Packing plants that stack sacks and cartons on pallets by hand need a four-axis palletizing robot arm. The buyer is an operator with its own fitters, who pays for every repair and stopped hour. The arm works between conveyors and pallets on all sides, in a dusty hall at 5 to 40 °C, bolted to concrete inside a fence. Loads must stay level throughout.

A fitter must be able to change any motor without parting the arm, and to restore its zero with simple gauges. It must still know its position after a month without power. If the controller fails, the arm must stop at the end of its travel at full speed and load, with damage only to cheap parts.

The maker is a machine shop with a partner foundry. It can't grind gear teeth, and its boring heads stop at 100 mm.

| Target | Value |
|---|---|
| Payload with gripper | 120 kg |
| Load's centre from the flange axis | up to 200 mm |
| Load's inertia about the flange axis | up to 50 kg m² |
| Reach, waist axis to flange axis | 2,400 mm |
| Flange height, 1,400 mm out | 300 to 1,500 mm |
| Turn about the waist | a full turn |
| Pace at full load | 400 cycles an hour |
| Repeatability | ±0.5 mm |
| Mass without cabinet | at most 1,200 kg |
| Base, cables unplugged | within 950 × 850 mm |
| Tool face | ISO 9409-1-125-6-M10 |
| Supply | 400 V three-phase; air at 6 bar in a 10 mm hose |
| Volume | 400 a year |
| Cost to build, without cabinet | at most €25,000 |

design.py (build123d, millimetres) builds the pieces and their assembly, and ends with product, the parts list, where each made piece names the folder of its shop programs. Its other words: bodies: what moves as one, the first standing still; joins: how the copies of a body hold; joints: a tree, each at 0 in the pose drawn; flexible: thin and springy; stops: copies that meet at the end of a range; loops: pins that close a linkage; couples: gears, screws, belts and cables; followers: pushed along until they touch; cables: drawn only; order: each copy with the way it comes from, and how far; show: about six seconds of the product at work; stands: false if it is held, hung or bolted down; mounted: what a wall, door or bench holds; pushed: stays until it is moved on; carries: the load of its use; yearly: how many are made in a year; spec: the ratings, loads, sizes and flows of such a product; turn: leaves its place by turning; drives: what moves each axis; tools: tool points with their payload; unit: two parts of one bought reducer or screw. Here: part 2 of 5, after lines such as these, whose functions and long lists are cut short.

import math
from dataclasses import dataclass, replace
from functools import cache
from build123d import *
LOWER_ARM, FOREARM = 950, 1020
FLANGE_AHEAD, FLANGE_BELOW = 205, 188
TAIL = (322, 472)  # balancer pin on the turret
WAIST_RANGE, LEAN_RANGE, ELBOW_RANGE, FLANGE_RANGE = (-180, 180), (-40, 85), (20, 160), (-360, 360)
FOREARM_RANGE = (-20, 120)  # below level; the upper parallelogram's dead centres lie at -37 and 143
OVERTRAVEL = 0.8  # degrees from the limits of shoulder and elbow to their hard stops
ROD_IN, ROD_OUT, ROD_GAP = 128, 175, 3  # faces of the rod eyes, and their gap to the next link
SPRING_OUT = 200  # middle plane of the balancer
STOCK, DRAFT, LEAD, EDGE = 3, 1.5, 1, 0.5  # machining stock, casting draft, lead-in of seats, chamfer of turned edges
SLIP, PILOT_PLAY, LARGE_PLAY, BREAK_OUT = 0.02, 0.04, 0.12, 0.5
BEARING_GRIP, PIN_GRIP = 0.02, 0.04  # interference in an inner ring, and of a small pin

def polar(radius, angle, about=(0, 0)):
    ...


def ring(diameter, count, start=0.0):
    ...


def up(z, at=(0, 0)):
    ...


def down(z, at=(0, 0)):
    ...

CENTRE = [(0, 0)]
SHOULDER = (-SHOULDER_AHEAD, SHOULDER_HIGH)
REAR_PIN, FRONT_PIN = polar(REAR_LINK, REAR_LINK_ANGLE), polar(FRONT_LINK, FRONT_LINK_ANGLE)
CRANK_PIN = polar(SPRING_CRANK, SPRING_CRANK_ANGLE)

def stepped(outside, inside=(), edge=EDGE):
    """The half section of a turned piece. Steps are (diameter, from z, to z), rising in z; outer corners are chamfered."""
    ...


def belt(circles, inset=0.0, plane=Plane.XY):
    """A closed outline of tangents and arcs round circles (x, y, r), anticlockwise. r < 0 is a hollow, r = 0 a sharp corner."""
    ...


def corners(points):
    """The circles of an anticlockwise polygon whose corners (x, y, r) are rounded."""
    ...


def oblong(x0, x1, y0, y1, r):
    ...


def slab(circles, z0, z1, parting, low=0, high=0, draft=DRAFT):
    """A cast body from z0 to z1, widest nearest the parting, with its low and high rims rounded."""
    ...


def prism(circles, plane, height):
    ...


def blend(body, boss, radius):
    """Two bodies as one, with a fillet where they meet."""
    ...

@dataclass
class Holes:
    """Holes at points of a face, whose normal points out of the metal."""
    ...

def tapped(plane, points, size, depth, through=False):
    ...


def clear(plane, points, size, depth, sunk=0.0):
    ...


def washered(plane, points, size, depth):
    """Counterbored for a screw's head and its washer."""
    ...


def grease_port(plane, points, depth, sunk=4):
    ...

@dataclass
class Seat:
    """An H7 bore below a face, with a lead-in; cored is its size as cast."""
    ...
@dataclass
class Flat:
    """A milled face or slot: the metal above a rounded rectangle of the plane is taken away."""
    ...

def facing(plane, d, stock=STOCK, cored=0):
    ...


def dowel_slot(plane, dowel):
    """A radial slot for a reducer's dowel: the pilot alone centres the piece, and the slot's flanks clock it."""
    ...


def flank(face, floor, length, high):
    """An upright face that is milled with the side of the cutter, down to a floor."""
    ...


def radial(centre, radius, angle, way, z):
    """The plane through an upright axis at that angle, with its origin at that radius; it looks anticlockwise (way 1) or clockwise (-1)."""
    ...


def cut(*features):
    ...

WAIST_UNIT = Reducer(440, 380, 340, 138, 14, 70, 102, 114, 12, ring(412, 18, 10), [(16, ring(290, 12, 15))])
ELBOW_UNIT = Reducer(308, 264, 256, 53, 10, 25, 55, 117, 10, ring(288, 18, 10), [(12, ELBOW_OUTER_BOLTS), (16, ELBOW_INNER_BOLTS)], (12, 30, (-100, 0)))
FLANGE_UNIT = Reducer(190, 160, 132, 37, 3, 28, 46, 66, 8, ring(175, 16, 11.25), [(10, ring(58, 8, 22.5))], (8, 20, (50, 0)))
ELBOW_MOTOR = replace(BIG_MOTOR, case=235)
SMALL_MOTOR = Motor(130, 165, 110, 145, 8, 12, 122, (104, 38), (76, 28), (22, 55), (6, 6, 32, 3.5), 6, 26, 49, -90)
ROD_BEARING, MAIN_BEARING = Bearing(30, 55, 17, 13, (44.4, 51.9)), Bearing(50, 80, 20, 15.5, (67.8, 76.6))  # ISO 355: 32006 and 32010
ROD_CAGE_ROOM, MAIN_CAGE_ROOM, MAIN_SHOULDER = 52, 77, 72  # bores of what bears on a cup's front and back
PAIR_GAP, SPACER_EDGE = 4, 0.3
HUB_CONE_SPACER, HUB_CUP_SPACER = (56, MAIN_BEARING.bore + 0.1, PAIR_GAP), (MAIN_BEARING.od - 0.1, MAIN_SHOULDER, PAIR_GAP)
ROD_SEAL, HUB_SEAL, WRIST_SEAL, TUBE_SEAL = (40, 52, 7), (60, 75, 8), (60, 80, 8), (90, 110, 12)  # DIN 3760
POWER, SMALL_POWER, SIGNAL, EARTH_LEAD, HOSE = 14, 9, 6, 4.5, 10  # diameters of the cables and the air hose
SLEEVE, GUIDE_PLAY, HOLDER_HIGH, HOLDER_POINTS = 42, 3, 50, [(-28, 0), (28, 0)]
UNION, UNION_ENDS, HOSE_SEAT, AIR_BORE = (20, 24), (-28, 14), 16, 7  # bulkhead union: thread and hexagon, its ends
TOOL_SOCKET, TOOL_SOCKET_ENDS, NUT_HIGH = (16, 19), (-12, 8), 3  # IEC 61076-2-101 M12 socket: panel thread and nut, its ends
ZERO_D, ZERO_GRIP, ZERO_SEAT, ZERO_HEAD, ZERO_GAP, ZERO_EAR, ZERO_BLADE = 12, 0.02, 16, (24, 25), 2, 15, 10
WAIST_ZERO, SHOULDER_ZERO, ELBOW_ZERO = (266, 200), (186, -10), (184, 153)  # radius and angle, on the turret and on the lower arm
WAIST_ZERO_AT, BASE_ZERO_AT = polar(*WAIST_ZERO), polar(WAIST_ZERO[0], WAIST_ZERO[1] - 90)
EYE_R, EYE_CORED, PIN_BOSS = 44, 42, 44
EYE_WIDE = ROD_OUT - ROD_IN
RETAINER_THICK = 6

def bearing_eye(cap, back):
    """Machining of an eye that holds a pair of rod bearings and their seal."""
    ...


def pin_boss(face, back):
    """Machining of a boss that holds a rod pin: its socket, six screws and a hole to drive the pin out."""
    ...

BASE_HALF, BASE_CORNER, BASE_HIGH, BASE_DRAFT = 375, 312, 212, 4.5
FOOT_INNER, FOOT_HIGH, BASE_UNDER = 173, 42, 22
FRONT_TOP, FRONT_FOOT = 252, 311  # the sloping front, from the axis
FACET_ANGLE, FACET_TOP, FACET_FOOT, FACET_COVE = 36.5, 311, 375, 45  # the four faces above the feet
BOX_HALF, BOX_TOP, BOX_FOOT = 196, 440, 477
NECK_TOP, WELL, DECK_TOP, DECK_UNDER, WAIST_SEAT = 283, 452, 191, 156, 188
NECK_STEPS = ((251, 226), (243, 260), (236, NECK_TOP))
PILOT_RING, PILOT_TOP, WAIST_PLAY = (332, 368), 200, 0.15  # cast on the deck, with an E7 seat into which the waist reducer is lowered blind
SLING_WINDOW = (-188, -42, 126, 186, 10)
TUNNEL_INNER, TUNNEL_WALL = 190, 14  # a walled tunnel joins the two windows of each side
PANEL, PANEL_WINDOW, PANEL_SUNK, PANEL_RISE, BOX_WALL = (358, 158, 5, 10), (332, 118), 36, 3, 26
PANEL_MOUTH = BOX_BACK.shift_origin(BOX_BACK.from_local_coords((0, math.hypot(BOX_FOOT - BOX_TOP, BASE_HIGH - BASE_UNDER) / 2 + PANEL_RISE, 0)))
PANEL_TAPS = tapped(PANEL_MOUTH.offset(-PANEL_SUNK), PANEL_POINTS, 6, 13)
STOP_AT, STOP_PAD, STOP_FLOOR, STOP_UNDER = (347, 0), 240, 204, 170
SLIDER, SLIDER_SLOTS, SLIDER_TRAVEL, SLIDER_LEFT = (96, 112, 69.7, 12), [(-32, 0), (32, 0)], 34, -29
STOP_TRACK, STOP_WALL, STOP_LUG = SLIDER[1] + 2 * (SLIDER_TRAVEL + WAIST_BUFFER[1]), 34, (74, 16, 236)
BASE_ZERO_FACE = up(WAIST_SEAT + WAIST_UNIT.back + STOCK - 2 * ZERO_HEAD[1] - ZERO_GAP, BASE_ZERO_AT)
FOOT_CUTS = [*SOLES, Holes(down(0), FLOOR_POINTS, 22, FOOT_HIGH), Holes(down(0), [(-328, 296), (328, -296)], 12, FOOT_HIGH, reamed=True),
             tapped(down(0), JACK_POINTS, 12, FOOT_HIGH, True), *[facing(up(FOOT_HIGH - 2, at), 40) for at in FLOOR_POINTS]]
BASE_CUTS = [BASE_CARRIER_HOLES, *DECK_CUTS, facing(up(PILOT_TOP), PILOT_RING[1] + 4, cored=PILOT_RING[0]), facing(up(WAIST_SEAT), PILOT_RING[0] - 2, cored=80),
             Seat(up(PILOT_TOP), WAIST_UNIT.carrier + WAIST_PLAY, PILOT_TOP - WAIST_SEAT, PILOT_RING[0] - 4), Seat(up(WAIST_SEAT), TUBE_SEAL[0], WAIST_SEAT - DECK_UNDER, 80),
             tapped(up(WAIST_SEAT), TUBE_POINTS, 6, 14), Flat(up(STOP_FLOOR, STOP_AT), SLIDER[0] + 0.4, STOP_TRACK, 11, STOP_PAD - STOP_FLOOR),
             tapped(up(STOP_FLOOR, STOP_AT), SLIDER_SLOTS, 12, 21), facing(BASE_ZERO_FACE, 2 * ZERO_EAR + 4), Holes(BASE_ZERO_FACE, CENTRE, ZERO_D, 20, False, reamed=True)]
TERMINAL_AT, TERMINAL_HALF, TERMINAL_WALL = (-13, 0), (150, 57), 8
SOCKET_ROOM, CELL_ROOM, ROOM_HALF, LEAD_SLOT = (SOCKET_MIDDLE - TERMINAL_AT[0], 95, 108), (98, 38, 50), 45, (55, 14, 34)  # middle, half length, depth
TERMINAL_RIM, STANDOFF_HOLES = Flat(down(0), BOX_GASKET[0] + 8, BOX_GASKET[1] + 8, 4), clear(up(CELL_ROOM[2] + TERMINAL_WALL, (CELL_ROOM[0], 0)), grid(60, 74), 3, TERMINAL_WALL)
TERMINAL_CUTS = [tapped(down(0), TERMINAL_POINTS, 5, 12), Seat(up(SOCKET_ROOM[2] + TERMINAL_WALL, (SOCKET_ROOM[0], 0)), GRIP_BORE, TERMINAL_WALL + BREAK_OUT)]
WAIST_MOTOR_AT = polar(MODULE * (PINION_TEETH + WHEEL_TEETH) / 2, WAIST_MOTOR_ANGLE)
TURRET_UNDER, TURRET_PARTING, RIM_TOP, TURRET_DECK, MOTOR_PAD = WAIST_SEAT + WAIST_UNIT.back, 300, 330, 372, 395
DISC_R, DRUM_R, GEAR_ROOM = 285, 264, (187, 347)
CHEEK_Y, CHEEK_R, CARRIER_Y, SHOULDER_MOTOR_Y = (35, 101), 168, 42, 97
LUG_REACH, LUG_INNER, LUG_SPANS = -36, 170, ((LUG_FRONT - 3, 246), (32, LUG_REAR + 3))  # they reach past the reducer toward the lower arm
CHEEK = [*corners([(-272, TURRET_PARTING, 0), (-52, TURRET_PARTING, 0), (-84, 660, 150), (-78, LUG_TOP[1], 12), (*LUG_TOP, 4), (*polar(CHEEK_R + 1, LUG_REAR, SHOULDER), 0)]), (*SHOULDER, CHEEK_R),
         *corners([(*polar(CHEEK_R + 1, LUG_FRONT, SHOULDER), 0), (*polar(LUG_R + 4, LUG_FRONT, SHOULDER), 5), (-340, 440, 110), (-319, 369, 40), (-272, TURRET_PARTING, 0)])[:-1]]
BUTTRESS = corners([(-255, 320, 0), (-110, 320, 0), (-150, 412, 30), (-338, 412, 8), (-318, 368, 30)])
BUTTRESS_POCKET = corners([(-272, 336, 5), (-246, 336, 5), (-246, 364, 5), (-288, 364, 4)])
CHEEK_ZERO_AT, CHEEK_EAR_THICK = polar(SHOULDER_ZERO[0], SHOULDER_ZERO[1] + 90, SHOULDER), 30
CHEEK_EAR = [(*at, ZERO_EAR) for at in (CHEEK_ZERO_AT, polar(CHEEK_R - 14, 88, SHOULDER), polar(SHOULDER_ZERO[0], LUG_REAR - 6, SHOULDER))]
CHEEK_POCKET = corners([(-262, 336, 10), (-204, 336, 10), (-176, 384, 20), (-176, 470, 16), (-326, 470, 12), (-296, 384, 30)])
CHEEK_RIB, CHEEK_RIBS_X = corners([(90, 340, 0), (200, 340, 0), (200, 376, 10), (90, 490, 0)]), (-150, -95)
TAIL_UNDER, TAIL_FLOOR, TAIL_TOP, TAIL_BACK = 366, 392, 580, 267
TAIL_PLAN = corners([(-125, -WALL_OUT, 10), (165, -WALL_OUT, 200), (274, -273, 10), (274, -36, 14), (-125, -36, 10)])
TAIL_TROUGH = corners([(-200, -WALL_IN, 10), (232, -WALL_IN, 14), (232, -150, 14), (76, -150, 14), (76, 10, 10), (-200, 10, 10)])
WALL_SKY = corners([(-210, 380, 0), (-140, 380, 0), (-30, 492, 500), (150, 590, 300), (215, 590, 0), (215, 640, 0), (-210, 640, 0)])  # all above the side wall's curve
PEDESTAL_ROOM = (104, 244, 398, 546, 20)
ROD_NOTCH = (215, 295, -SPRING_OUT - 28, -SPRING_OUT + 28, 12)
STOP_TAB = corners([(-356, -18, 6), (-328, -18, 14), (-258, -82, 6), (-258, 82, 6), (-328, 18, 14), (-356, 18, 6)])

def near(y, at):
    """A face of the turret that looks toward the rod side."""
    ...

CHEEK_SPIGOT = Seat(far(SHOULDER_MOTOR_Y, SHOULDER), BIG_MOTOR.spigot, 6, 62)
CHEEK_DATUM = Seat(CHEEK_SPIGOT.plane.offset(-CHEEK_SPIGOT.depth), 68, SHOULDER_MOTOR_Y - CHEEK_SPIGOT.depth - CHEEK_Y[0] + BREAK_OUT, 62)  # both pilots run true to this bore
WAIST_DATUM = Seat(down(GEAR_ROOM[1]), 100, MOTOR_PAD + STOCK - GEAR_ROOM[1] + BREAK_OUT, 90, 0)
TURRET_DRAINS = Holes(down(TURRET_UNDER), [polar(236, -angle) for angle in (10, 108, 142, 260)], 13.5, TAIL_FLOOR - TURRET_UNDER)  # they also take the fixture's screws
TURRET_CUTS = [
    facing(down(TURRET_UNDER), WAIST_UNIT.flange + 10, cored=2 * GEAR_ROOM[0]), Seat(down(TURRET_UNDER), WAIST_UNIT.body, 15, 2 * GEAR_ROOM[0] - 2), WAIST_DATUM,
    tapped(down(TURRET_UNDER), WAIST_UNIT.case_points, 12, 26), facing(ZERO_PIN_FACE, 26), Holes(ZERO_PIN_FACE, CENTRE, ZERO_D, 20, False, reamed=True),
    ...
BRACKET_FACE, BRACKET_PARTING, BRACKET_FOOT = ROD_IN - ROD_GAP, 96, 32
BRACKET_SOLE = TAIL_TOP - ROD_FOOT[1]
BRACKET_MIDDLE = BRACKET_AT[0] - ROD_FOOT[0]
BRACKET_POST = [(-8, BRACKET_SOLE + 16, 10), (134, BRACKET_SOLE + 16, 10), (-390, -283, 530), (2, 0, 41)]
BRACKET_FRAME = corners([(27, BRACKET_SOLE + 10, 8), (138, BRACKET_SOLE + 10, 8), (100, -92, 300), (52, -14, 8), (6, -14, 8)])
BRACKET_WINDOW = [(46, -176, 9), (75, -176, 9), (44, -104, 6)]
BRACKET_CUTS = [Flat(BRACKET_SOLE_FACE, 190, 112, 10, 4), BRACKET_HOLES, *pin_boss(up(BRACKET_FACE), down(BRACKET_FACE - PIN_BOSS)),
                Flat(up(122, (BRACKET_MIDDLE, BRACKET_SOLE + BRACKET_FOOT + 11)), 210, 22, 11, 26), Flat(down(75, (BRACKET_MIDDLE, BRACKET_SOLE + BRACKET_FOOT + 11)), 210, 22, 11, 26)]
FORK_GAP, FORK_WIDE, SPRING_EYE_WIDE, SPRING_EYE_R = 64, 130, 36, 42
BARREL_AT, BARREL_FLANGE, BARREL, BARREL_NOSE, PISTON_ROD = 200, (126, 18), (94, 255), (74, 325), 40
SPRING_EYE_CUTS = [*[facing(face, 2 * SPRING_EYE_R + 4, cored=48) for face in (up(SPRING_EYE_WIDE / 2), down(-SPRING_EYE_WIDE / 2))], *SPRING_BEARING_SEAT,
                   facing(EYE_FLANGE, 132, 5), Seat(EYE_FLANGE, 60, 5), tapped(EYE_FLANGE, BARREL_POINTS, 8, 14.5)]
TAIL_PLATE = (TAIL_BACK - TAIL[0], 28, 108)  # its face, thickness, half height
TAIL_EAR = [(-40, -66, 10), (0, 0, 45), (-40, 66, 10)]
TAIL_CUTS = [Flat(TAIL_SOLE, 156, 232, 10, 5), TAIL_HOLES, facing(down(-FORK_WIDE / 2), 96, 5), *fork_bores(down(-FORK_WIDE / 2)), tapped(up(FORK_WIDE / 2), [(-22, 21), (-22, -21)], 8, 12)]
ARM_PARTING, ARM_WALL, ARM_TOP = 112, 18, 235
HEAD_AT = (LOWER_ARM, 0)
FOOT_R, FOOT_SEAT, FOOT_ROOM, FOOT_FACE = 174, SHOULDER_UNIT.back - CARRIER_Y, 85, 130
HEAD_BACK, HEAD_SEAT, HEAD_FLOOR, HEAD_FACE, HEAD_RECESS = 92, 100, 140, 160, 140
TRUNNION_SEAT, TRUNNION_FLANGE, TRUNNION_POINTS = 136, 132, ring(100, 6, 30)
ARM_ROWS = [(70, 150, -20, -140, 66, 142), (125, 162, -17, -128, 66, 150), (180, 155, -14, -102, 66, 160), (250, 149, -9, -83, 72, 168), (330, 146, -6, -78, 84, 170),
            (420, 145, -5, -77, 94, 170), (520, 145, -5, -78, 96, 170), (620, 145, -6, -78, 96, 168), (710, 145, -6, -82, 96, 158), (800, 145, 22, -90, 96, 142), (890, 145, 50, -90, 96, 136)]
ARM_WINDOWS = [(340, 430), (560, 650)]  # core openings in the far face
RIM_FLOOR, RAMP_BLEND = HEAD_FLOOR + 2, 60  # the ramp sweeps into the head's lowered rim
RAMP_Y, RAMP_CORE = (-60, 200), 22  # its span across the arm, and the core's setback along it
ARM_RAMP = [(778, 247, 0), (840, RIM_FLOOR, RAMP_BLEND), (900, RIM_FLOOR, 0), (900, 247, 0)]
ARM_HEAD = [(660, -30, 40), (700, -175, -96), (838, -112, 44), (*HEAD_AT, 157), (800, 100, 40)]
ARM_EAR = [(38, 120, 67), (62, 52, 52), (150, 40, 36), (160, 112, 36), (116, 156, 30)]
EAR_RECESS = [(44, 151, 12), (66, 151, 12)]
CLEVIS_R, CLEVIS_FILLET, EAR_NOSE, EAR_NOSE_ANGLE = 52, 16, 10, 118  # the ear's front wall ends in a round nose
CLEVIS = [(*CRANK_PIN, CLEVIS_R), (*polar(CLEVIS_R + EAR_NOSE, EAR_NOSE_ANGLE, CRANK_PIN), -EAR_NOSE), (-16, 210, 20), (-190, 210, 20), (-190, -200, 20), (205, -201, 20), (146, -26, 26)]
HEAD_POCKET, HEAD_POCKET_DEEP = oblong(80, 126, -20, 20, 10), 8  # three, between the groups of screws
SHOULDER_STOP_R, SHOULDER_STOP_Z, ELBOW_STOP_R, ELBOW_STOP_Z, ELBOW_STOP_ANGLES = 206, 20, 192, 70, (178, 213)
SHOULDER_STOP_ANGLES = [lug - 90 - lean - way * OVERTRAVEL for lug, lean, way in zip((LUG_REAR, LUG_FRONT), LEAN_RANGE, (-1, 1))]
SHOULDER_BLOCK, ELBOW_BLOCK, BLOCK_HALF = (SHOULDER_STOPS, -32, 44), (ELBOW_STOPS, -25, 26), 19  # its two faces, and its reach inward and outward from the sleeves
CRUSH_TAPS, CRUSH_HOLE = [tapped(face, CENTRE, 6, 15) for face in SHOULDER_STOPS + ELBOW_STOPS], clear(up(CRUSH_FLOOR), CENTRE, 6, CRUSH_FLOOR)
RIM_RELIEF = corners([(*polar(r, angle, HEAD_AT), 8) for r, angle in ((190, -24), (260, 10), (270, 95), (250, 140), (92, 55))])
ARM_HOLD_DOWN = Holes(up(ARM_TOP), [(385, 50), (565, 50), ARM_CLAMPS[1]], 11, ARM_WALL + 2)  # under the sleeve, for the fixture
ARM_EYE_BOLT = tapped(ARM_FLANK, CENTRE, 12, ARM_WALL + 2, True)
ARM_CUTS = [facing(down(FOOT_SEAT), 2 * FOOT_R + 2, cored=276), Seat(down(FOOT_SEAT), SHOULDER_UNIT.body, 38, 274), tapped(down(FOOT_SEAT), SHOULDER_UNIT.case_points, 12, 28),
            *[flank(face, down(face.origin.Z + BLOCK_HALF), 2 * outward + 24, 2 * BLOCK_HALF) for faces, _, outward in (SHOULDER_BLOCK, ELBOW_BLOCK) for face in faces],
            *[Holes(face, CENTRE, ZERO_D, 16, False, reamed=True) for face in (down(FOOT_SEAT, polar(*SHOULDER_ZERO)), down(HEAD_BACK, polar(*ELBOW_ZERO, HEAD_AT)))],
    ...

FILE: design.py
# The elbow's screws are set to 55 and 85 kN on hardened washers: 180 MPa on the casting, and 16 kN m held at a friction of 0.1, against a peak of 9.
HEAD_HOLES = [washered(up(HEAD_FLOOR, HEAD_AT), points, size, HEAD_FLOOR - HEAD_BACK) for size, points in ELBOW_UNIT.carrier_screws]


def stop_block(faces, inward, outward):
    """The corners of the wedge between two stop faces, with their stock."""
    return [tuple(faces[k].offset(STOCK).origin + faces[k].x_dir * reach)[:2] for k, reach in ((0, inward), (0, outward), (1, outward), (1, inward))]


# ---------------------------------------------------------------- Forearm (origin on the wrist pivot)
HUB_AT, HUB_R, FOREARM_HALF, FOREARM_WALL = (FOREARM, 0), 158, 75, 12
HUB_FACE, HUB_MOTOR, HUB_ROOM = HEAD_SEAT - ELBOW_UNIT.back, -85, -48
# Hard stops of the elbow: one crush sleeve meets the end of its track when closed, the other a horn behind the hub when open
ELBOW_CLOSED, ELBOW_OPEN = (angle + end + way * OVERTRAVEL for angle, end, way in zip(ELBOW_STOP_ANGLES, ELBOW_RANGE, (-1, 1)))
STOP_HORN, HORN_UNDER, HORN_TOP = corners([(132, -4, 4), (218, -4, 6), (212, 46, 20), (92, 112, 4)]), -12, 88
HORN_FOOT = corners([(132, -76, 4), (212, -10, 10), (206, 10, 4), (132, 10, 4)])  # braces the horn, under the sleeve's way
TRACK_END, TRACK_HALF, TRACK_FLOOR = oblong(162, 228, -40, STOCK + 3, 6), 33, HUB_FACE - 2
FOREARM_STOPS = [flank(radial(HUB_AT, ELBOW_STOP_R + shift, angle, way, 0), up(HUB_FACE + 2), length, HORN_TOP - HUB_FACE - 2)
                 for angle, way, shift, length in ((ELBOW_CLOSED, 1, 0, 60), (ELBOW_OPEN, -1, 2, 80))]
TIP_R, TIP_HALF, TIP_BOSS = 58, 70, 52
WRIST_CUP, CUP_SEAT = 38, MAIN_BEARING.od - PIN_GRIP  # the wrist's bearings stand back to back in the tip, in P7 seats
# Both sides of the hub and of the tip run true to these two bores
FOREARM_DATUMS = [Seat(down(HUB_MOTOR + 6, HUB_AT), 72, HUB_ROOM - HUB_MOTOR - 6 + BREAK_OUT, 62), Seat(down(-WRIST_CUP), MAIN_SHOULDER, 2 * WRIST_CUP + BREAK_OUT, 62, 0)]
FOREARM_ZERO_FACE = up(40, polar(ELBOW_ZERO[0], ELBOW_ZERO[1] + 90, HUB_AT))
FOREARM_EAR = [(*polar(r, ELBOW_ZERO[1] + 90, HUB_AT), wide) for r, wide in ((ELBOW_ZERO[0], ZERO_EAR), (HUB_R - 4, 22))]
# Two safety switches in the wrist guard the linkage, whatever the encoders say. The inductive one opens where the square end of its cam passes under its middle,
# 7 degrees further on at the latest; from there, more than 20 degrees a second stops the robot. The limit switch stops it at any speed, when a ramp has lifted its roller by 1.
# With 80 ms of delay the brakes need 13 degrees from one joint's full speed, 26 from both joints' together and 1.8 from the slow one, so the forearm is at rest before its buffers
SLOW_BEYOND, STOP_BEYOND, BUFFERS_AT = (5, 90), (FOREARM_RANGE[0] - 1, FOREARM_RANGE[1] + 1), (-28, 123)
SWITCH_ANGLE, CAM_R, CAM_WIDE = 190, 66, 36
LIMIT_RAMP = [(54, -7.5), (65.5, 4), (63, 20), (48, 20)]  # about the roller's line at the limit; the switch is set to it by its nuts
# A buffered lug on the far flank meets two stops on the wrist. With the drives off and a brake released they hold 2 kN m, within 2 degrees
TILT_R, TILT_ANGLE, TILT_HALF, TILT_Z, TILT_BUFFER = 93, 14, 13, -83, (30, 16, 6)
TILT_FACES = [radial((0, 0), TILT_R, TILT_ANGLE, way, TILT_Z).offset(TILT_HALF) for way in (-1, 1)]
TILT_INNER, TILT_OUTER = (TILT_Z + way * TILT_BUFFER[1] / 2 for way in (1, -1))
MOTOR_WINDOW = (158, 240, -34, 34, 14)  # in the forearm's back, for the flange motor's encoder
# along the forearm; lower and upper edge; half width
FOREARM_ROWS = [(10, -52, 42, 62), (70, -60, 51, 68), (140, -56, 60, 74), (230, -50, 71, 75), (360, -48, 85, 75), (490, -53, 102, 75), (620, -71, 114, 75), (760, -105, 125, 75), (880, -134, 135, 74), (1000, -150, 150, 71)]
FOREARM_OVAL = [(344, 23, 14), (423, 30, 25)]
FOREARM_DELTA, FOREARM_DELTA_HOLE = [(763, 10, 9), (826, 10, 9), (820, 54, 9), (796, 36, 18)], [(794, 21, 5), (809, 21, 5), (811, 35, 5)]
BUMPER, BUMPER_FACE = (72, 10, 10), up(FOREARM_HALF - 1, (796, -4))  # a rubber strip under the delta boss
FOREARM_CREASE = corners([(30, -42, 0), (171, 34, 900), (340, 92, 0), (340, 130, 0), (-20, 130, 0), (-20, -42, 0)])
FOREARM_PAD = [(151, -13), (179, -1)]
FOREARM_CLAMP, FOREARM_POST = [down(-FOREARM_HALF - 4, at).rotated((0, 0, angle)) for at, angle in (((488, 42), 36), ((826, 76), 62))]
POST_POINTS = [(0, -18), (0, 18)]
FOREARM_PORTS = grease_port(down(-FOREARM_HALF - 1, HUB_AT), [(0, 113), (0, -113)], 31)
FOREARM_CUTS = [facing(up(HUB_FACE, HUB_AT), 2 * HUB_R + 2, cored=256), Seat(up(HUB_FACE, HUB_AT), ELBOW_UNIT.body, 65, 252), tapped(up(HUB_FACE, HUB_AT), ELBOW_UNIT.case_points, 10, 23),
                *[f for face in (up(TIP_HALF), down(-TIP_HALF)) for f in (facing(face, 2 * TIP_BOSS + 4, cored=60), Seat(face, CUP_SEAT, TIP_HALF - WRIST_CUP, 60))],
                Holes(FOREARM_ZERO_FACE, CENTRE, ZERO_D, 50, reamed=True), Flat(BUMPER_FACE, BUMPER[0] + 12, BUMPER[1] + 2, 6, 11), tapped(up(FOREARM_HALF + 3), FOREARM_PAD, 12, 19, True),
                Flat(down(HUB_MOTOR, HUB_AT), 196, 196, 20), Seat(down(HUB_MOTOR, HUB_AT), ELBOW_MOTOR.spigot, 6, 62),
                tapped(down(HUB_MOTOR, HUB_AT), ring(ELBOW_MOTOR.circle, 4, 45), 12, 23), *FOREARM_DATUMS, FOREARM_PORTS,
                *FOREARM_STOPS, *[flank(face, down(TILT_INNER + 1), TILT_BUFFER[0] + 28, TILT_BUFFER[1] + 1) for face in TILT_FACES],
                tapped(FOREARM_CLAMP, HOLDER_POINTS, 6, 18, True), tapped(FOREARM_POST, POST_POINTS, 6, 18, True)]

# ---------------------------------------------------------------- Triangle (origin on the elbow)
TRIANGLE_BACK, TRIANGLE_PLATE, TRIANGLE_WEB = ROD_OUT + ROD_GAP, (184, 216), (193, 207)
TRIANGLE_HUB = (76, 170, 227)  # radius, back, face
TRIANGLE = [(0, 0, 30), (396, -263, -400), (*REAR_PIN, 40), (52, 756, -600), (*FRONT_PIN, 34)]
TRIANGLE_POCKET = [(0, 0, 20), (396, -263, -410), (283, 158, 23), (52, 756, -610), (-178, 140, 28)]
TRIANGLE_SLOT = (110, 60, 124, 13)  # radius, from and to angle, half width
HUB_PAIR, HUB_CAP_POINTS = 203, ring(106, 6, 30)
HUB_CONES = [HUB_PAIR + way * (PAIR_GAP / 2 + MAIN_BEARING.width) for way in (-1, 1)]
HUB_CUPS = [HUB_PAIR + way * (PAIR_GAP / 2 + MAIN_BEARING.cup) for way in (-1, 1)]
TRIANGLE_POST, POST_ANGLE = (-246, 192), 70
TRIANGLE_POST_FACE = up(TRIANGLE_PLATE[1], TRIANGLE_POST).rotated((0, 0, POST_ANGLE))
TRIANGLE_CUTS = [facing(up(TRIANGLE_HUB[2]), 156, cored=64), Seat(up(TRIANGLE_HUB[2]), MAIN_BEARING.od, TRIANGLE_HUB[2] - HUB_CUPS[0], 64), Seat(up(HUB_CUPS[0]), MAIN_CAGE_ROOM, 6, 64, 0),
                 Seat(down(TRIANGLE_HUB[1]), HUB_SEAL[1], 10, 64), tapped(up(TRIANGLE_HUB[2]), HUB_CAP_POINTS, 6, 15), facing(down(TRIANGLE_HUB[1]), 156, cored=64),
                 *[f for at in (REAR_PIN, FRONT_PIN) for f in pin_boss(down(TRIANGLE_BACK, at), up(TRIANGLE_BACK + PIN_BOSS, at))], tapped(TRIANGLE_POST_FACE, POST_POINTS, 6, 14)]
TRUNNION_STEP, TRUNNION_END = HUB_CONES[0] - TRUNNION_SEAT, HUB_CONES[1] - 1 - TRUNNION_SEAT
TRUNNION = stepped([(TRUNNION_FLANGE - LARGE_PLAY, 0, 18), (HUB_SEAL[0], 18, TRUNNION_STEP), (MAIN_BEARING.bore + BEARING_GRIP, TRUNNION_STEP, TRUNNION_END)])
TRUNNION_HOLES = [clear(up(18), TRUNNION_POINTS, 10, 18, 11), tapped(up(TRUNNION_END), CENTRE, 8, 16)]
HUB_RETAINER = stepped([(60, 0, RETAINER_THICK)])
HUB_CAP = stepped([(MAIN_BEARING.od - 0.1, HUB_CUPS[1] - TRIANGLE_HUB[2], 0), (130, 0, 9)], [(MAIN_CAGE_ROOM, HUB_CUPS[1] - TRIANGLE_HUB[2], 5.5), (0, 5.5, 9)], SPACER_EDGE)
HUB_CAP_HOLES = clear(up(9), HUB_CAP_POINTS, 6, 9, 6)

# ---------------------------------------------------------------- Rods
ROD_BAR, ROD_WEB, ROD_PARTING = (133, 169), (145, 157), 151
REAR_BOW, REAR_HALF, REAR_POCKET = 102, 41, 26
REAR_RADIUS = (LOWER_ARM ** 2 / 4 + REAR_BOW ** 2) / (2 * REAR_BOW)
REAR_CENTRE = (LOWER_ARM / 2, REAR_RADIUS - REAR_BOW)
REAR_SWEEP = math.degrees(math.asin(LOWER_ARM / 2 / REAR_RADIUS))
REAR_POCKETS, REAR_PAD = (3.5, 18.3), 21  # degrees from the middle
REAR_ROD_HOLES = Holes(up(ROD_WEB[1]), [polar(REAR_RADIUS, side * REAR_POCKETS[1] - 90, REAR_CENTRE) for side in (-1, 1)], 6.6, ROD_WEB[1] - ROD_WEB[0])  # for the fixture
REAR_ROD_CUTS = [*bearing_eye(up(ROD_OUT), down(ROD_IN)), *bearing_eye(down(ROD_IN, HEAD_AT), up(ROD_OUT, HEAD_AT))]
UPPER_HALF, UPPER_POCKET = 30, 19
UPPER_RELIEF = (440, 810, -70, 70, 24)  # in the far face, where it passes the lower arm's head
UPPER_BOSSES = [(FOREARM / 2 + 287 * k, 0) for k in (-1.5, -0.5, 0.5, 1.5)]
UPPER_ROD_HOLES = Holes(up(ROD_BAR[1] + 2), UPPER_BOSSES, 9, 39)
UPPER_ROD_CUTS = [*pin_boss(down(ROD_IN), up(ROD_IN + PIN_BOSS)), *bearing_eye(down(ROD_IN, HUB_AT), up(ROD_OUT, HUB_AT))]

# ---------------------------------------------------------------- Wrist (origin on its pivot, Y up)
WRIST_HALF, WRIST_WALL, WRIST_UNDER, WRIST_FLOOR, WRIST_BOSS = 108, 14, -60, -32, (67, 74, 112)
ADAPTER_TOP, ADAPTER_HIGH, TOOL_HIGH = WRIST_UNDER + 4, 48, 38
WRIST_SIDE = corners([(-340, WRIST_UNDER, 8), (20, WRIST_UNDER, 30), (20, 56, 30), (-196, 208, 8), (-228, 208, 20), (-340, 90, 8)])
WRIST_NOSE, WRIST_FRONT = 92, -320
WRIST_HORN = [(*FRONT_PIN, 40), (-352, 142, -56), (-222, 96, 20), (-90, 113, 16)]
WRIST_WINDOW = corners([(-186, -4, 12), (-58, -4, 20), (-186, 116, 24)])
WRIST_OPENING = 140
WRIST_PADS = [(-183, -28), (-105, -28)]
WRIST_CAP_POINTS = ring(98, 6, 30)
WRIST_SOLE = Plane((-FLANGE_AHEAD, WRIST_UNDER, 0), (1, 0, 0), (0, -1, 0))
LONG_POINTS = [p for p in FLANGE_UNIT.case_points if min(map(abs, p)) < 30]
SHORT_POINTS = [p for p in FLANGE_UNIT.case_points if p not in LONG_POINTS]
WRIST_CLAMP = (-116, -30)
# Air and signals for the gripper end on an angle on the far flank
OUTLET_LEG, OUTLET_WALL, OUTLET_LONG, OUTLET_POINTS = 50, 4, 84, [(-32, 30), (32, 30)]
OUTLET_FACE = Plane((-236, -12, -WRIST_HALF - 3), (0, 1, 0), (0, 0, -1))
OUTLET_HOLES = clear(up(OUTLET_WALL), OUTLET_POINTS, 6, OUTLET_WALL)
AIR_OUTLET, SIGNAL_OUTLET = (Holes(Plane.XZ, [(x, 30)], size[0] + 0.5, OUTLET_WALL) for x, size in ((-17, UNION), (17, TOOL_SOCKET)))
SWITCH, SWITCH_LONG, SWITCH_GAP, SWITCH_WALL = (12, 17), 45, 2, (88, 8)  # thread and nut; its lug's face, from the pivot, and thickness
ROLLER = (9, 4, 6)  # of the limit switch: diameter, width, and reach beyond the inductive switch's face
SWITCH_FACE = Plane((*polar(SWITCH_WALL[0], SWITCH_ANGLE), 0), (0, 0, 1), (*polar(-1, SWITCH_ANGLE), 0))
SWITCH_HOLES = Holes(SWITCH_FACE, [(side * CAM_WIDE / 2, 0) for side in (1, -1)], SWITCH[0] + 0.5, SWITCH_WALL[1])
# The switches plug into a junction box on the far flank, which has a line of its own in the harness
JUNCTION, JUNCTION_FACE, SWITCH_PLUG = (84, 30, 18, 4), Plane((-205, 112, -WRIST_HALF), (0, 1, 0), (0, 0, -1)), (15, 36)
JUNCTION_HOLES = clear(up(JUNCTION[2]), [(-34, 0), (34, 0)], 4, JUNCTION[2], 6)
JUNCTION_PORTS = Holes(up(JUNCTION[2]), [(14, 0), (-14, 0)], 11, 9, True, 12, 1, 9)  # IEC 61076-2-101
# The stops for the forearm's lug, each along the lug's middle line: a horn under the tip, and a rib inside the far cheek
TILT_REACH = TILT_HALF + TILT_BUFFER[2]
TILT_STOPS = [corners([(28, -62, 4), (112, -33, 5), (112, -TILT_REACH, 2), (40, -TILT_REACH, 2)]), oblong(50, 112, TILT_REACH, TILT_REACH + 18, 2)]
# The heads of the shaft and its sleeve are clamped in the cheeks by the caps, and the retainer draws the two together, so the fork is a closed frame
WRIST_HEAD, WRIST_HEAD_FLOOR, WRIST_HEAD_TOP = 80, 98, 106.1
WRIST_FACES = [up(WRIST_BOSS[2]), down(-WRIST_BOSS[2])]
WRIST_BORES = [Seat(face, WRIST_SEAL[0], WRIST_HEAD_FLOOR - WRIST_BOSS[1] + 1, 50) for face in (up(WRIST_HEAD_FLOOR), down(-WRIST_HEAD_FLOOR))]
WRIST_CUTS = [*[f for face in WRIST_FACES for f in (facing(face, 138, cored=50), tapped(face, WRIST_CAP_POINTS, 6, 15))],
              *[facing(bore.plane, WRIST_HEAD, WRIST_BOSS[2] - WRIST_HEAD_FLOOR, 50) for bore in WRIST_BORES], *WRIST_BORES,
              *bearing_eye(down(BRACKET_FACE - EYE_WIDE, FRONT_PIN), up(BRACKET_FACE, FRONT_PIN)),
              *[tapped(up(WRIST_HALF + 3, at), [(0, 9), (0, -9)], 8, 9) for at in WRIST_PADS], tapped(down(-WRIST_HALF - 3, WRIST_CLAMP), HOLDER_POINTS, 6, 11.5),
              tapped(OUTLET_FACE, OUTLET_POINTS, 6, 14), tapped(JUNCTION_FACE, JUNCTION_HOLES.points, 4, WRIST_WALL, True),
              Seat(WRIST_SOLE, FLANGE_UNIT.flange, ADAPTER_TOP - WRIST_UNDER, 136, 0), tapped(WRIST_SOLE.offset(WRIST_UNDER - ADAPTER_TOP), LONG_POINTS, 8, 16)]
WRIST_CONE, WRIST_END = WRIST_CUP + MAIN_BEARING.width, -105  # back of each inner ring, end of the shaft
WRIST_NECK = [(WRIST_SEAL[0] - SLIP, WRIST_CONE, WRIST_HEAD_FLOOR), (WRIST_HEAD - 0.5, WRIST_HEAD_FLOOR, WRIST_HEAD_TOP)]
# The load stands still on the inner rings, so they slide onto the shaft.
WRIST_SHAFT, WRIST_SHAFT_TAP = stepped([(MAIN_BEARING.bore - SLIP, WRIST_END, WRIST_CONE), *WRIST_NECK], edge=1), tapped(down(WRIST_END), CENTRE, 8, 16)
WRIST_SLEEVE = stepped(WRIST_NECK, [(MAIN_BEARING.bore, WRIST_CONE, WRIST_HEAD_TOP)], 1)
# The spacer is ground to the stack as measured on the bench, which sets the preload; its belly keeps it in line until the shaft comes.
WRIST_SPACER = stepped([(HUB_CONE_SPACER[0], 0, 8), (MAIN_SHOULDER - 1, 8, 2 * WRIST_CUP - 8), (HUB_CONE_SPACER[0], 2 * WRIST_CUP - 8, 2 * WRIST_CUP)], [(HUB_CONE_SPACER[1], 0, 2 * WRIST_CUP)])
WRIST_SPIGOT = 6
WRIST_CAP = stepped([(WRIST_HEAD - 0.1, -WRIST_SPIGOT, 0), (116, 0, 9)], [(64, -WRIST_SPIGOT, 1), (0, 1, 9)], 1)
WRIST_CAP_HOLES = clear(up(9), WRIST_CAP_POINTS, 6, 9, 6)
ADAPTER = stepped([(FLANGE_UNIT.flange - LARGE_PLAY, 0, ADAPTER_HIGH)], [(FLANGE_UNIT.body, 0, 22), (80, 22, 42), (SMALL_MOTOR.spigot, 42, ADAPTER_HIGH)], 1)
ZERO_BLOCK, ZERO_POINTS = (20, 42, 12, 2), [(0, -5), (0, -15)]  # both screws go into the adapter's web, above its sealing bore
ZERO_FACE = Plane((2 - FLANGE_UNIT.flange / 2, 0, 22), (0, 1, 0), (-1, 0, 0))
ADAPTER_PORT = grease_port(Plane((0, FLANGE_UNIT.flange / 2, 32), (1, 0, 0), (0, 1, 0)), CENTRE, 57, 2)
ADAPTER_CUTS = [*[clear(face, LONG_POINTS, 8, ADAPTER_HIGH / 2 + BREAK_OUT) for face in (down(0), up(ADAPTER_HIGH))], tapped(down(0), SHORT_POINTS, 8, 15),
                tapped(up(ADAPTER_HIGH), ring(SMALL_MOTOR.circle, 4, 45), 8, 15), Flat(ZERO_FACE, 44, 80, 10, 2), tapped(ZERO_FACE, ZERO_POINTS, 4, 10), ADAPTER_PORT]
ZERO_HOLES, ZERO_GROOVE = clear(up(ZERO_BLOCK[2] - 3), ZERO_POINTS, 4, ZERO_BLOCK[2] - 3, 4.5), Flat(up(ZERO_BLOCK[2] - 3), ZERO_BLADE, ZERO_BLOCK[1] + 10, 4)
TOOL_PILOT, TOOL_GROOVE = 11, (FLANGE_UNIT.bore - PILOT_PLAY, TOOL_HIGH + 5.5)  # the pilot seals the gear room inside the screws
# Tool face to ISO 9409-1-125-6-M10
TOOL_FLANGE = stepped([(160, 0, 8), (148, 8, TOOL_HIGH), (FLANGE_UNIT.bore - PILOT_PLAY, TOOL_HIGH, TOOL_HIGH + TOOL_PILOT)], [(80, 0, 8), (0, 8, TOOL_HIGH + TOOL_PILOT)], 1)
TOOL_HOLES, TOOL_PORT = clear(down(8), FLANGE_UNIT.carrier_screws[0][1], 10, TOOL_HIGH - 8, 11), grease_port(down(8), CENTRE, TOOL_HIGH + TOOL_PILOT - 8)
TOOL_CUTS = [TOOL_HOLES, TOOL_PORT, tapped(down(0), ring(125, 6, 30), 10, 18), Holes(down(0), [(62.5, 0)], 10, 14, False, reamed=True),
             Flat(down(8 + BREAK_OUT, (-82, 0)), 14, ZERO_BLADE, 3.5, 8 + BREAK_OUT), dowel_slot(up(TOOL_HIGH), FLANGE_UNIT.dowel)]

# ---------------------------------------------------------------- Harness brackets
CLAMP_PLATE, CLAMP_POST = (100, 70, 4, 5), (158, 60, 6, 5)
POST_FOOT, POST_HOLDER = (-66, 0), (40, 0)
CLAMP_PLATE_HOLES = clear(up(CLAMP_PLATE[2]), HOLDER_POINTS, 6, CLAMP_PLATE[2])
# The forearm's post carries a distributor, which grips both lengths of sleeve and lets out the elbow motor's leads
BRANCH_HALF, BRANCH_HIGH, BRANCH_SHIFT, BRANCH_POINTS = 29, 84, -8, [(-36, 0), (36, 0)]
GLAND_ASIDE, GLAND_LONG = 48, 20
GLANDS = {d: Plane((-BRANCH_HALF - GLAND_LONG, GLAND_ASIDE, z), (0, 1, 0), (-1, 0, 0)).location for d, z in ((POWER, 26), (SIGNAL, 62))}
POST_HOLES = [clear(up(CLAMP_POST[2], POST_FOOT), POST_POINTS, 6, CLAMP_POST[2]),
              tapped(up(CLAMP_POST[2], POST_HOLDER), [*HOLDER_POINTS, (BRANCH_SHIFT + BRANCH_POINTS[0][0], 0)], 6, CLAMP_POST[2], True)]


# ================================================================ Castings
def upright(angle):
    """The vertical plane through the waist axis whose x points along that angle."""
    return Plane.XZ.rotated((0, 0, angle))


FACETS = [(-FACET_ANGLE, 1), (FACET_ANGLE, -1), (180 - FACET_ANGLE, 1), (180 + FACET_ANGLE, -1)]


def scoop(top, foot, cove):
    """All that lies outside a sloping face of the base and above its feet."""
    return corners([(foot, FOOT_HIGH, cove), (700, FOOT_HIGH, 0), (700, 2 * BASE_HIGH - FOOT_HIGH, 0), (2 * top - foot, 2 * BASE_HIGH - FOOT_HIGH, 0)])


@cache
def base_skin():
    plan = [(a * x, a * y, 30) for a in (1, -1) for x, y in ((-BASE_CORNER, -BASE_HALF), (BASE_CORNER, -BASE_HALF), (BASE_HALF, -BASE_CORNER), (BASE_HALF, BASE_CORNER))]
    with BuildPart() as base:
        add(slab(corners(plan), -STOCK, BASE_HIGH, BASE_UNDER, draft=BASE_DRAFT))
        for angle, _ in FACETS:
            add(prism(scoop(FACET_TOP, FACET_FOOT, FACET_COVE), upright(angle).offset(-600), 1200), mode=Mode.SUBTRACT)
        add(prism(scoop(FRONT_TOP, FRONT_FOOT, 10), upright(180).offset(-600), 1200), mode=Mode.SUBTRACT)
        fillet([e for e in base.edges() if e.bounding_box().min.Z > FOOT_HIGH - 1 and (abs(e.center().Y) > 300 or e.center().Z > BASE_HIGH - 1)], 10)
        for x0, x1, y0, y1 in ((-500, 500, -FOOT_INNER, FOOT_INNER), (-FOOT_INNER, FOOT_INNER, -500, 500)):  # gaps between the feet
            add(slab(oblong(x0, x1, y0, y1, 30), -10, BASE_UNDER, -10, high=6, draft=3), mode=Mode.SUBTRACT)
        add(slab(oblong(-500, -FRONT_FOOT - 9, -FOOT_INNER - 5, FOOT_INNER + 5, 20), -10, 60, BASE_UNDER, draft=-2), mode=Mode.SUBTRACT)
        box = Solid.make_loft([belt(oblong(100, back, -half, half, 12), plane=up(z)) for back, half, z in
                               ((BOX_FOOT, BOX_HALF + 4, BASE_UNDER), (BOX_TOP, BOX_HALF, BASE_HIGH))], ruled=True)
        add(box.fillet(8, box.faces().sort_by(Axis.Z)[-1].edges()))
        low, middle, high = (slab([(0, 0, r)], 200, top, 0, high=3) for r, top in NECK_STEPS)
        add(blend(blend(low, middle, 2), high, 2))
        for wide, long, top in ((SLIDER[0] / 2 + 12, STOP_TRACK / 2 + STOP_WALL, STOP_PAD), STOP_LUG):
            add(slab(oblong(STOP_AT[0] - wide, STOP_AT[0] + wide, -long, long, 10), 200, top, 0, high=4))
        add(slab([(*BASE_ZERO_AT, ZERO_EAR + 2)], 200, BASE_ZERO_FACE.origin.Z + STOCK, 0))
        add(slab([(0, 0, WELL / 2)], DECK_TOP, NECK_TOP + 1, NECK_TOP + 1, low=8), mode=Mode.SUBTRACT)
        add(slab([(0, 0, PILOT_RING[1] / 2)], DECK_TOP - 1, PILOT_TOP + STOCK, 0))
        add(slab([(0, 0, PILOT_RING[0] / 2)], DECK_TOP, PILOT_TOP + STOCK + 1, NECK_TOP), mode=Mode.SUBTRACT)
        add(slab([(0, 0, 42)], DECK_UNDER - 10, DECK_TOP + 1, NECK_TOP), mode=Mode.SUBTRACT)
    return base.part


@cache
def base_room():
    """The hollow under the deck with the panel's recess, and the two sling tunnels."""
    def plan(z, side, along, facet, front, back):
        half = [(-front, -170, 30), (-along, -side, 30), (along, -side, 30), (facet, BOX_WALL - BOX_HALF, 30), (back, BOX_WALL - BOX_HALF, 12)]
        return belt(corners(half + [(x, -y, r) for x, y, r in half[::-1]]), plane=up(z))
    with BuildPart() as room:
        hollow = Solid.make_loft([plan(-40, 346, 188, 300, 300, 436), plan(180, 329, 112, 224, 224, 393)], ruled=True)
        add(hollow.fillet(8, hollow.faces().sort_by(Axis.Z)[-1].edges()))
        add(slab([(0, 0, 250)], DECK_UNDER, BASE_HIGH, BASE_HIGH, low=20), mode=Mode.SUBTRACT)
        add(slab(oblong(STOP_AT[0] - 64, BOX_TOP, -STOP_TRACK / 2, STOP_TRACK / 2, 20), STOP_UNDER, BASE_HIGH, BASE_HIGH, low=6), mode=Mode.SUBTRACT)
        y0, y1, z0, z1, r = SLING_WINDOW
        inner, under = TUNNEL_INNER - TUNNEL_WALL, z0 - TUNNEL_WALL
        wall = corners([(inner, under, r + TUNNEL_WALL), (BASE_HALF, under, 0), (BASE_HALF, z0, 0), (TUNNEL_INNER, z0, r), (TUNNEL_INNER, BASE_HIGH, 0), (inner, BASE_HIGH, 0)])
        for angle in (90, -90):
            add(prism(wall, upright(angle).offset(-BASE_HALF), 2 * BASE_HALF), mode=Mode.SUBTRACT)
        for angle, hand in FACETS:
            add(prism(oblong(*sorted((hand * y0, hand * y1)), z0, z1, r), Plane.YZ.rotated((0, 0, angle)).offset(270), 110))
        for (wide, high), depth in (((PANEL[0] + 8, PANEL[1] + 8), PANEL_SUNK), (PANEL_WINDOW, 70)):
            add(prism(oblong(-wide / 2, wide / 2, -high / 2, high / 2, 12), PANEL_MOUTH.offset(-depth), depth + 10))
    return room.part

def make_base():
    with BuildPart() as base:
        add(base_skin())
        add(base_room(), mode=Mode.SUBTRACT)
        cut(*FOOT_CUTS, *BASE_CUTS, PANEL_TAPS)
    return base.part


@cache
def terminal_box_skin():
    (long, wide), (middle, half, deep) = TERMINAL_HALF, SOCKET_ROOM
    with BuildPart() as box:
        add(slab(oblong(-long, long, -wide, wide, 12), -STOCK, deep + TERMINAL_WALL, 0, high=6))
        add(slab(oblong(middle + half + TERMINAL_WALL, 2 * long, -2 * wide, 2 * wide, 12), CELL_ROOM[2] + TERMINAL_WALL, 2 * deep, 0, low=5, draft=-DRAFT), mode=Mode.SUBTRACT)
    return box.part


@cache
def terminal_box_room():
    with BuildPart() as room:
        for middle, half, deep in (SOCKET_ROOM, CELL_ROOM):
            add(slab(oblong(middle - half, middle + half, -ROOM_HALF, ROOM_HALF, 7), -10, deep, 0, high=3))
        middle, half, deep = LEAD_SLOT
        add(slab(oblong(middle - half, middle + half, -5, 5, 3), -10, deep, 0))
    return room.part


def make_terminal_box():
    with BuildPart() as box:
        add(terminal_box_skin())
        add(terminal_box_room(), mode=Mode.SUBTRACT)
        cut(TERMINAL_RIM, *TERMINAL_CUTS, STANDOFF_HOLES)
    return box.part


@cache
def turret_skin():
    with BuildPart() as tail:
        add(slab(TAIL_PLAN, TAIL_UNDER, TAIL_TOP + STOCK, 0, draft=1.1))
        add(slab(TAIL_TROUGH, TAIL_FLOOR, TAIL_TOP + 10, 0, low=8, draft=-1.1), mode=Mode.SUBTRACT)
        add(slab(oblong(*ROD_NOTCH), TAIL[1] - 28, TAIL_TOP + 10, 0, low=10, draft=-1.1), mode=Mode.SUBTRACT)
        add(prism(WALL_SKY, Plane.XZ.offset(170), 130), mode=Mode.SUBTRACT)
    with BuildPart() as buttress:
        add(prism(BUTTRESS, Plane.XZ.offset(120), -200) & slab([(-175, 0, 168)], RIM_TOP - 8, 420, 0) & slab(oblong(-400, 0, -105, 60, 20), 300, 430, 0))
        add(slab(oblong(-290, -90, -62, 40, 20), TURRET_DECK - 4, 430, 430, low=6), mode=Mode.SUBTRACT)
        add(prism(BUTTRESS_POCKET, Plane.XZ.offset(94), 30), mode=Mode.SUBTRACT)
    with BuildPart() as turret:
        add(blend(slab([(0, 0, DISC_R)], TURRET_UNDER + 1, RIM_TOP, TURRET_PARTING, 5, 16), slab([(0, 0, DRUM_R)], RIM_TOP - 10, TURRET_DECK, 0, high=22, draft=8), 5))
        add(slab([(0, 0, WAIST_UNIT.flange / 2 + 2)], TURRET_UNDER - STOCK, TURRET_PARTING, TURRET_PARTING))
        add(slab(STOP_TAB, TURRET_UNDER + 1, TURRET_PARTING + 16, TURRET_PARTING, 2, 2))
        cheek = prism(CHEEK, near(CHEEK_Y[1], (0, 0)), CHEEK_Y[1] - CHEEK_Y[0])
        add(cheek.fillet(3, cheek.edges().filter_by(Plane.XZ)))
        for span in LUG_SPANS:
            lug = bow(SHOULDER, LUG_INNER + 36, *span, 36)
            add(prism(CHEEK, near(CHEEK_Y[0] + 10, (0, 0)), CHEEK_Y[0] + 10 - LUG_REACH) & prism(lug, near(CHEEK_Y[1], (0, 0)), 200))
        add(prism(CHEEK_EAR, near(CHEEK_Y[0] + CHEEK_EAR_THICK, (0, 0)), CHEEK_EAR_THICK))
        add(buttress.part)
        for x in CHEEK_RIBS_X:
            add(prism(CHEEK_RIB, Plane.YZ.offset(x - 20), 40) & slab(oblong(x - 13, x + 13, 60, 240, 8), 335, 500, 0))
        add(tail.part)
        add(slab([(0, 0, 68), (*WAIST_MOTOR_AT, 68)], TURRET_DECK - 10, MOTOR_PAD + STOCK, 0))
        add(slab(oblong(-52, 52, -71, 0, 12), TURRET_DECK - 10, MOTOR_PAD + STOCK, 0))  # under the grip plate
        x, y = WAIST_MOTOR_AT
        add(slab(oblong(x - 96, x + 96, y - 96, y + 96, 40), RIM_TOP - 20, MOTOR_PAD + STOCK, 0))
    return turret.part


@cache
def turret_room():
    """The gear room with its two openings, the hollow of the pedestal, and the pocket and the bore of the cheek."""
    with BuildPart() as room:
        add(slab([(0, 0, GEAR_ROOM[0])], TURRET_UNDER - 5, GEAR_ROOM[1], 0, high=5))
        for at, r in (((0, 0), WAIST_DATUM.d / 2 - STOCK), (WAIST_MOTOR_AT, 40)):
            add(slab([(*at, r)], GEAR_ROOM[1] - 1, MOTOR_PAD + 4, 500))
        add(prism(oblong(*PEDESTAL_ROOM), Plane.XZ.offset(20), 100))
        add(prism(CHEEK_POCKET, near(CHEEK_Y[1] + 6, (0, 0)), 40))
        add(prism([(0, 0, CHEEK_SPIGOT.cored / 2)], near(CHEEK_Y[1] + 6, SHOULDER), 80))
    return room.part


def make_turret():
    with BuildPart() as turret:
        add(turret_skin())
        add(turret_room(), mode=Mode.SUBTRACT)
        cut(TURRET_DRAINS, *TURRET_CUTS, CHEEK_SPIGOT, CHEEK_DATUM)
    return turret.part


@cache
def rod_bracket_skin():
    with BuildPart() as bracket:
        add(slab(BRACKET_POST, 84, 108, BRACKET_PARTING, 5, 5))
        add(slab(BRACKET_FRAME, 78, 118, BRACKET_PARTING, 4, 4))
        add(slab([(0, 0, EYE_R + 1)], BRACKET_FACE - PIN_BOSS, BRACKET_FACE + STOCK, BRACKET_PARTING, 2))
        add(slab(oblong(BRACKET_MIDDLE - 87, BRACKET_MIDDLE + 87, BRACKET_SOLE - STOCK, BRACKET_SOLE + BRACKET_FOOT + STOCK, 3), 50, 147, BRACKET_PARTING))
        add(opening(BRACKET_WINDOW, 70, 125, BRACKET_PARTING), mode=Mode.SUBTRACT)
    return bracket.part


def make_rod_bracket():
    with BuildPart() as bracket:
        add(rod_bracket_skin())
        cut(*BRACKET_CUTS)
    return bracket.part


@cache
def balancer_bracket_skin():
    face, thick, half = TAIL_PLATE
    with BuildPart() as bracket:
        add(blend(slab(oblong(face - 4, face + thick, -half, half, 6), -70, 70, 0, 3, 3), slab(TAIL_EAR, -FORK_WIDE / 2 - 2, FORK_WIDE / 2, 0, 3, 3), 3))
    return bracket.part


def balancer_bracket_room():
    """The gap between the ears, and the opening for the piston rod."""
    face, thick, half = TAIL_PLATE
    side = [(face - 30, -52, 0), (face + thick + 1, -52, 5), (face + thick + 1, -90, 0), (70, -90, 0)]
    return prism(corners(side + [(x, -y, r) for x, y, r in side[::-1]]), up(-FORK_GAP / 2), FORK_GAP)


def make_balancer_bracket():
    with BuildPart() as bracket:
        add(balancer_bracket_skin())
        add(balancer_bracket_room(), mode=Mode.SUBTRACT)
        cut(*TAIL_CUTS)
    return bracket.part


@cache
def balancer_eye_skin():
    r = BARREL_FLANGE[0] / 2
    with BuildPart() as eye:
        with BuildSketch():
            add(Face(belt(corners([(34, 0, 0), (BARREL_AT + 6, 0, 0), (BARREL_AT + 6, r, 0), (BARREL_AT - 21, r, 4), (140, 26, 50), (60, 24, 40), (34, 17, 0)]))))
        revolve(axis=Axis.X)
        add(slab(oblong(0, BARREL_AT + 4.5, -80, 80, 5), -70, 70, 0), mode=Mode.INTERSECT)
        add(slab([(0, 0, SPRING_EYE_R)], -SPRING_EYE_WIDE / 2 - STOCK, SPRING_EYE_WIDE / 2 + STOCK, 0))
        add(opening([(0, 0, 24)], -SPRING_EYE_WIDE, SPRING_EYE_WIDE, 0), mode=Mode.SUBTRACT)
    return eye.part


def make_balancer_eye():
    with BuildPart() as eye:
        add(balancer_eye_skin())
        cut(*SPRING_EYE_CUTS)
    return eye.part


def arm_section(row, wall=0):
    x, front, ridge, rear, back, shoulder = row
    front, ridge, rear, back, top, shoulder = front - wall, ridge + wall / 2, rear + wall, back + wall, ARM_TOP - wall, max(shoulder - wall / 2, back + wall + 26)
    waist = [] if wall else [ARM_PARTING]
    lean = lambda z: abs(z - ARM_PARTING) * math.tan(math.radians(2))
    return belt(corners([(rear + lean(back), back, 12), (front - lean(back), back, 12), *[(front, z, 0) for z in waist], (front - lean(top), top - 22, 20), (front - 26, top, 20),
                         (ridge, top, 24), (rear + lean(shoulder), shoulder, 20), *[(rear, z, 0) for z in waist]]), plane=Plane.YZ.offset(x))


@cache
def lower_arm_skin():
    with BuildPart() as arm:
        add(Solid.make_loft([arm_section(row) for row in ARM_ROWS]))
        add(slab([(0, 0, FOOT_R)], FOOT_SEAT - STOCK, FOOT_FACE + 2, ARM_PARTING, high=16))
        add(slab(ARM_EAR, 84, SPRING_OUT + FORK_WIDE / 2 + 2, ARM_PARTING, 16, 20))
        add(slab(ARM_HEAD, HEAD_BACK, HEAD_FACE, ARM_PARTING, 6, 8))
        add(prism(corners(ARM_RAMP), Plane.XZ.offset(-RAMP_Y[1]), RAMP_Y[1] - RAMP_Y[0]), mode=Mode.SUBTRACT)
        for boss in ([(*at, 10) for at in stop_block(*SHOULDER_BLOCK)], [(*polar(*SHOULDER_ZERO), ZERO_EAR + 5)]):
            add(slab(boss, FOOT_SEAT, 86, ARM_PARTING, 3))
        for block, z, root in ((SHOULDER_BLOCK, SHOULDER_STOP_Z, FOOT_SEAT + 2), (ELBOW_BLOCK, ELBOW_STOP_Z, ARM_PARTING)):
            add(slab(corners([(*at, 4) for at in stop_block(*block)]), z - BLOCK_HALF, root, ARM_PARTING, draft=1.1))
        add(slab([(*HEAD_AT, HEAD_RECESS - 2)], HEAD_FLOOR, 250, 0, low=4, draft=-2), mode=Mode.SUBTRACT)
        for angle in (60, 180, 300):
            add(Pos(*HEAD_AT) * Rot(0, 0, angle) * slab(HEAD_POCKET, HEAD_FLOOR - HEAD_POCKET_DEEP, HEAD_FLOOR + 1, HEAD_FACE, low=3, draft=8), mode=Mode.SUBTRACT)
        add(slab(RIM_RELIEF, RIM_FLOOR, ARM_TOP + 10, 0, draft=-2), mode=Mode.SUBTRACT)
        add(slab([(0, 0, 139)], 30, FOOT_ROOM, 0, high=6), mode=Mode.SUBTRACT)  # gear room
    return arm.part


@cache
def lower_arm_room():
    with BuildPart() as room:
        add(Solid.make_loft([arm_section(row, ARM_WALL) for row in ARM_ROWS[1:-1]]))
        add(prism([(x, y, r + ARM_WALL) for x, y, r in CLEVIS if r > 0], up(0), 300), mode=Mode.SUBTRACT)
        for circles, top in (([(0, 0, FOOT_R - 6)], FOOT_ROOM), ([(*at, 16) for at in stop_block(*SHOULDER_BLOCK)], FOOT_ROOM - 6), ([(*at, 30) for at in stop_block(*ELBOW_BLOCK)], ARM_PARTING)):
            add(prism(circles, up(0), top + ARM_WALL), mode=Mode.SUBTRACT)
        add(prism([(*polar(SHOULDER_STOP_R + 2, sum(SHOULDER_STOP_ANGLES) / 2), 19)], up(FOOT_SEAT + 14), ARM_PARTING - FOOT_SEAT))  # in the stop block's root
        add(prism([(x - RAMP_CORE, z, 0) for x, z, _ in ARM_RAMP], Plane.XZ.offset(-200), 400), mode=Mode.SUBTRACT)
        for x0, x1 in ARM_WINDOWS:
            add(slab([(x0, 34, 36), (x1, 34, 36)], 45, 130, 130))
    return room.part


@cache
def lower_arm_clevis():
    """The slot in which the balancer's eye swings, the window above it, and the recess in the ear's front."""
    with BuildPart() as slot:
        add(prism(CLEVIS, up(FOOT_FACE), SPRING_OUT + FORK_GAP / 2 - FOOT_FACE))
        fillet(slot.edges().group_by(Axis.Z)[0], CLEVIS_FILLET)
        add(slab([(*CRANK_PIN, 34)], FOOT_FACE - 1, SPRING_OUT - FORK_GAP / 2, 0, high=4), mode=Mode.SUBTRACT)
        add(prism([(50, -38, 30), (50, -170, 30), (176, -170, 30), (152, -38, 30)], up(200), 75))
        add(prism([(112, 62, 13), (114, -10, 13)], up(200), 75))
        add(prism(EAR_RECESS, Plane.XZ.offset(-200), 21))
    return slot.part


def make_lower_arm():
    with BuildPart() as arm:
        add(lower_arm_skin())
        add(lower_arm_room(), mode=Mode.SUBTRACT)
        add(lower_arm_clevis(), mode=Mode.SUBTRACT)
        cut(*ARM_CUTS, *HEAD_HOLES, ARM_HOLD_DOWN, ARM_EYE_BOLT, *CRUSH_TAPS)
    return arm.part


def forearm_section(row, wall=0):
    x, low, high, half = row[0], row[1] + wall, row[2] - wall, row[3] - wall
    lean, r = half * math.tan(math.radians(2.5)), 22 - wall
    return belt(corners([(low + lean, -half, r), (high - lean, -half, r), (high, 0, 0), (high - lean, half, r), (low + lean, half, r), (low, 0, 0)]), plane=Plane.YZ.offset(x))


def on_hub(angle):
    return Pos(*HUB_AT) * Rot(0, 0, angle)


def stop_track(wall=0, behind=0):
    inner, outer, end = ELBOW_STOP_R - TRACK_HALF - wall, ELBOW_STOP_R + TRACK_HALF + wall, STOCK - behind
    plan = corners([(inner - 3, end, 10), (outer, end, 10), (outer, 150, 0), (*polar(inner + 6, 65), 0), (*polar(inner + 2, 40), 100), (inner - 3, 30, 100)])
    return on_hub(ELBOW_CLOSED) * slab(plan, TRACK_FLOOR - wall, HORN_TOP + 2, 0, draft=-2)
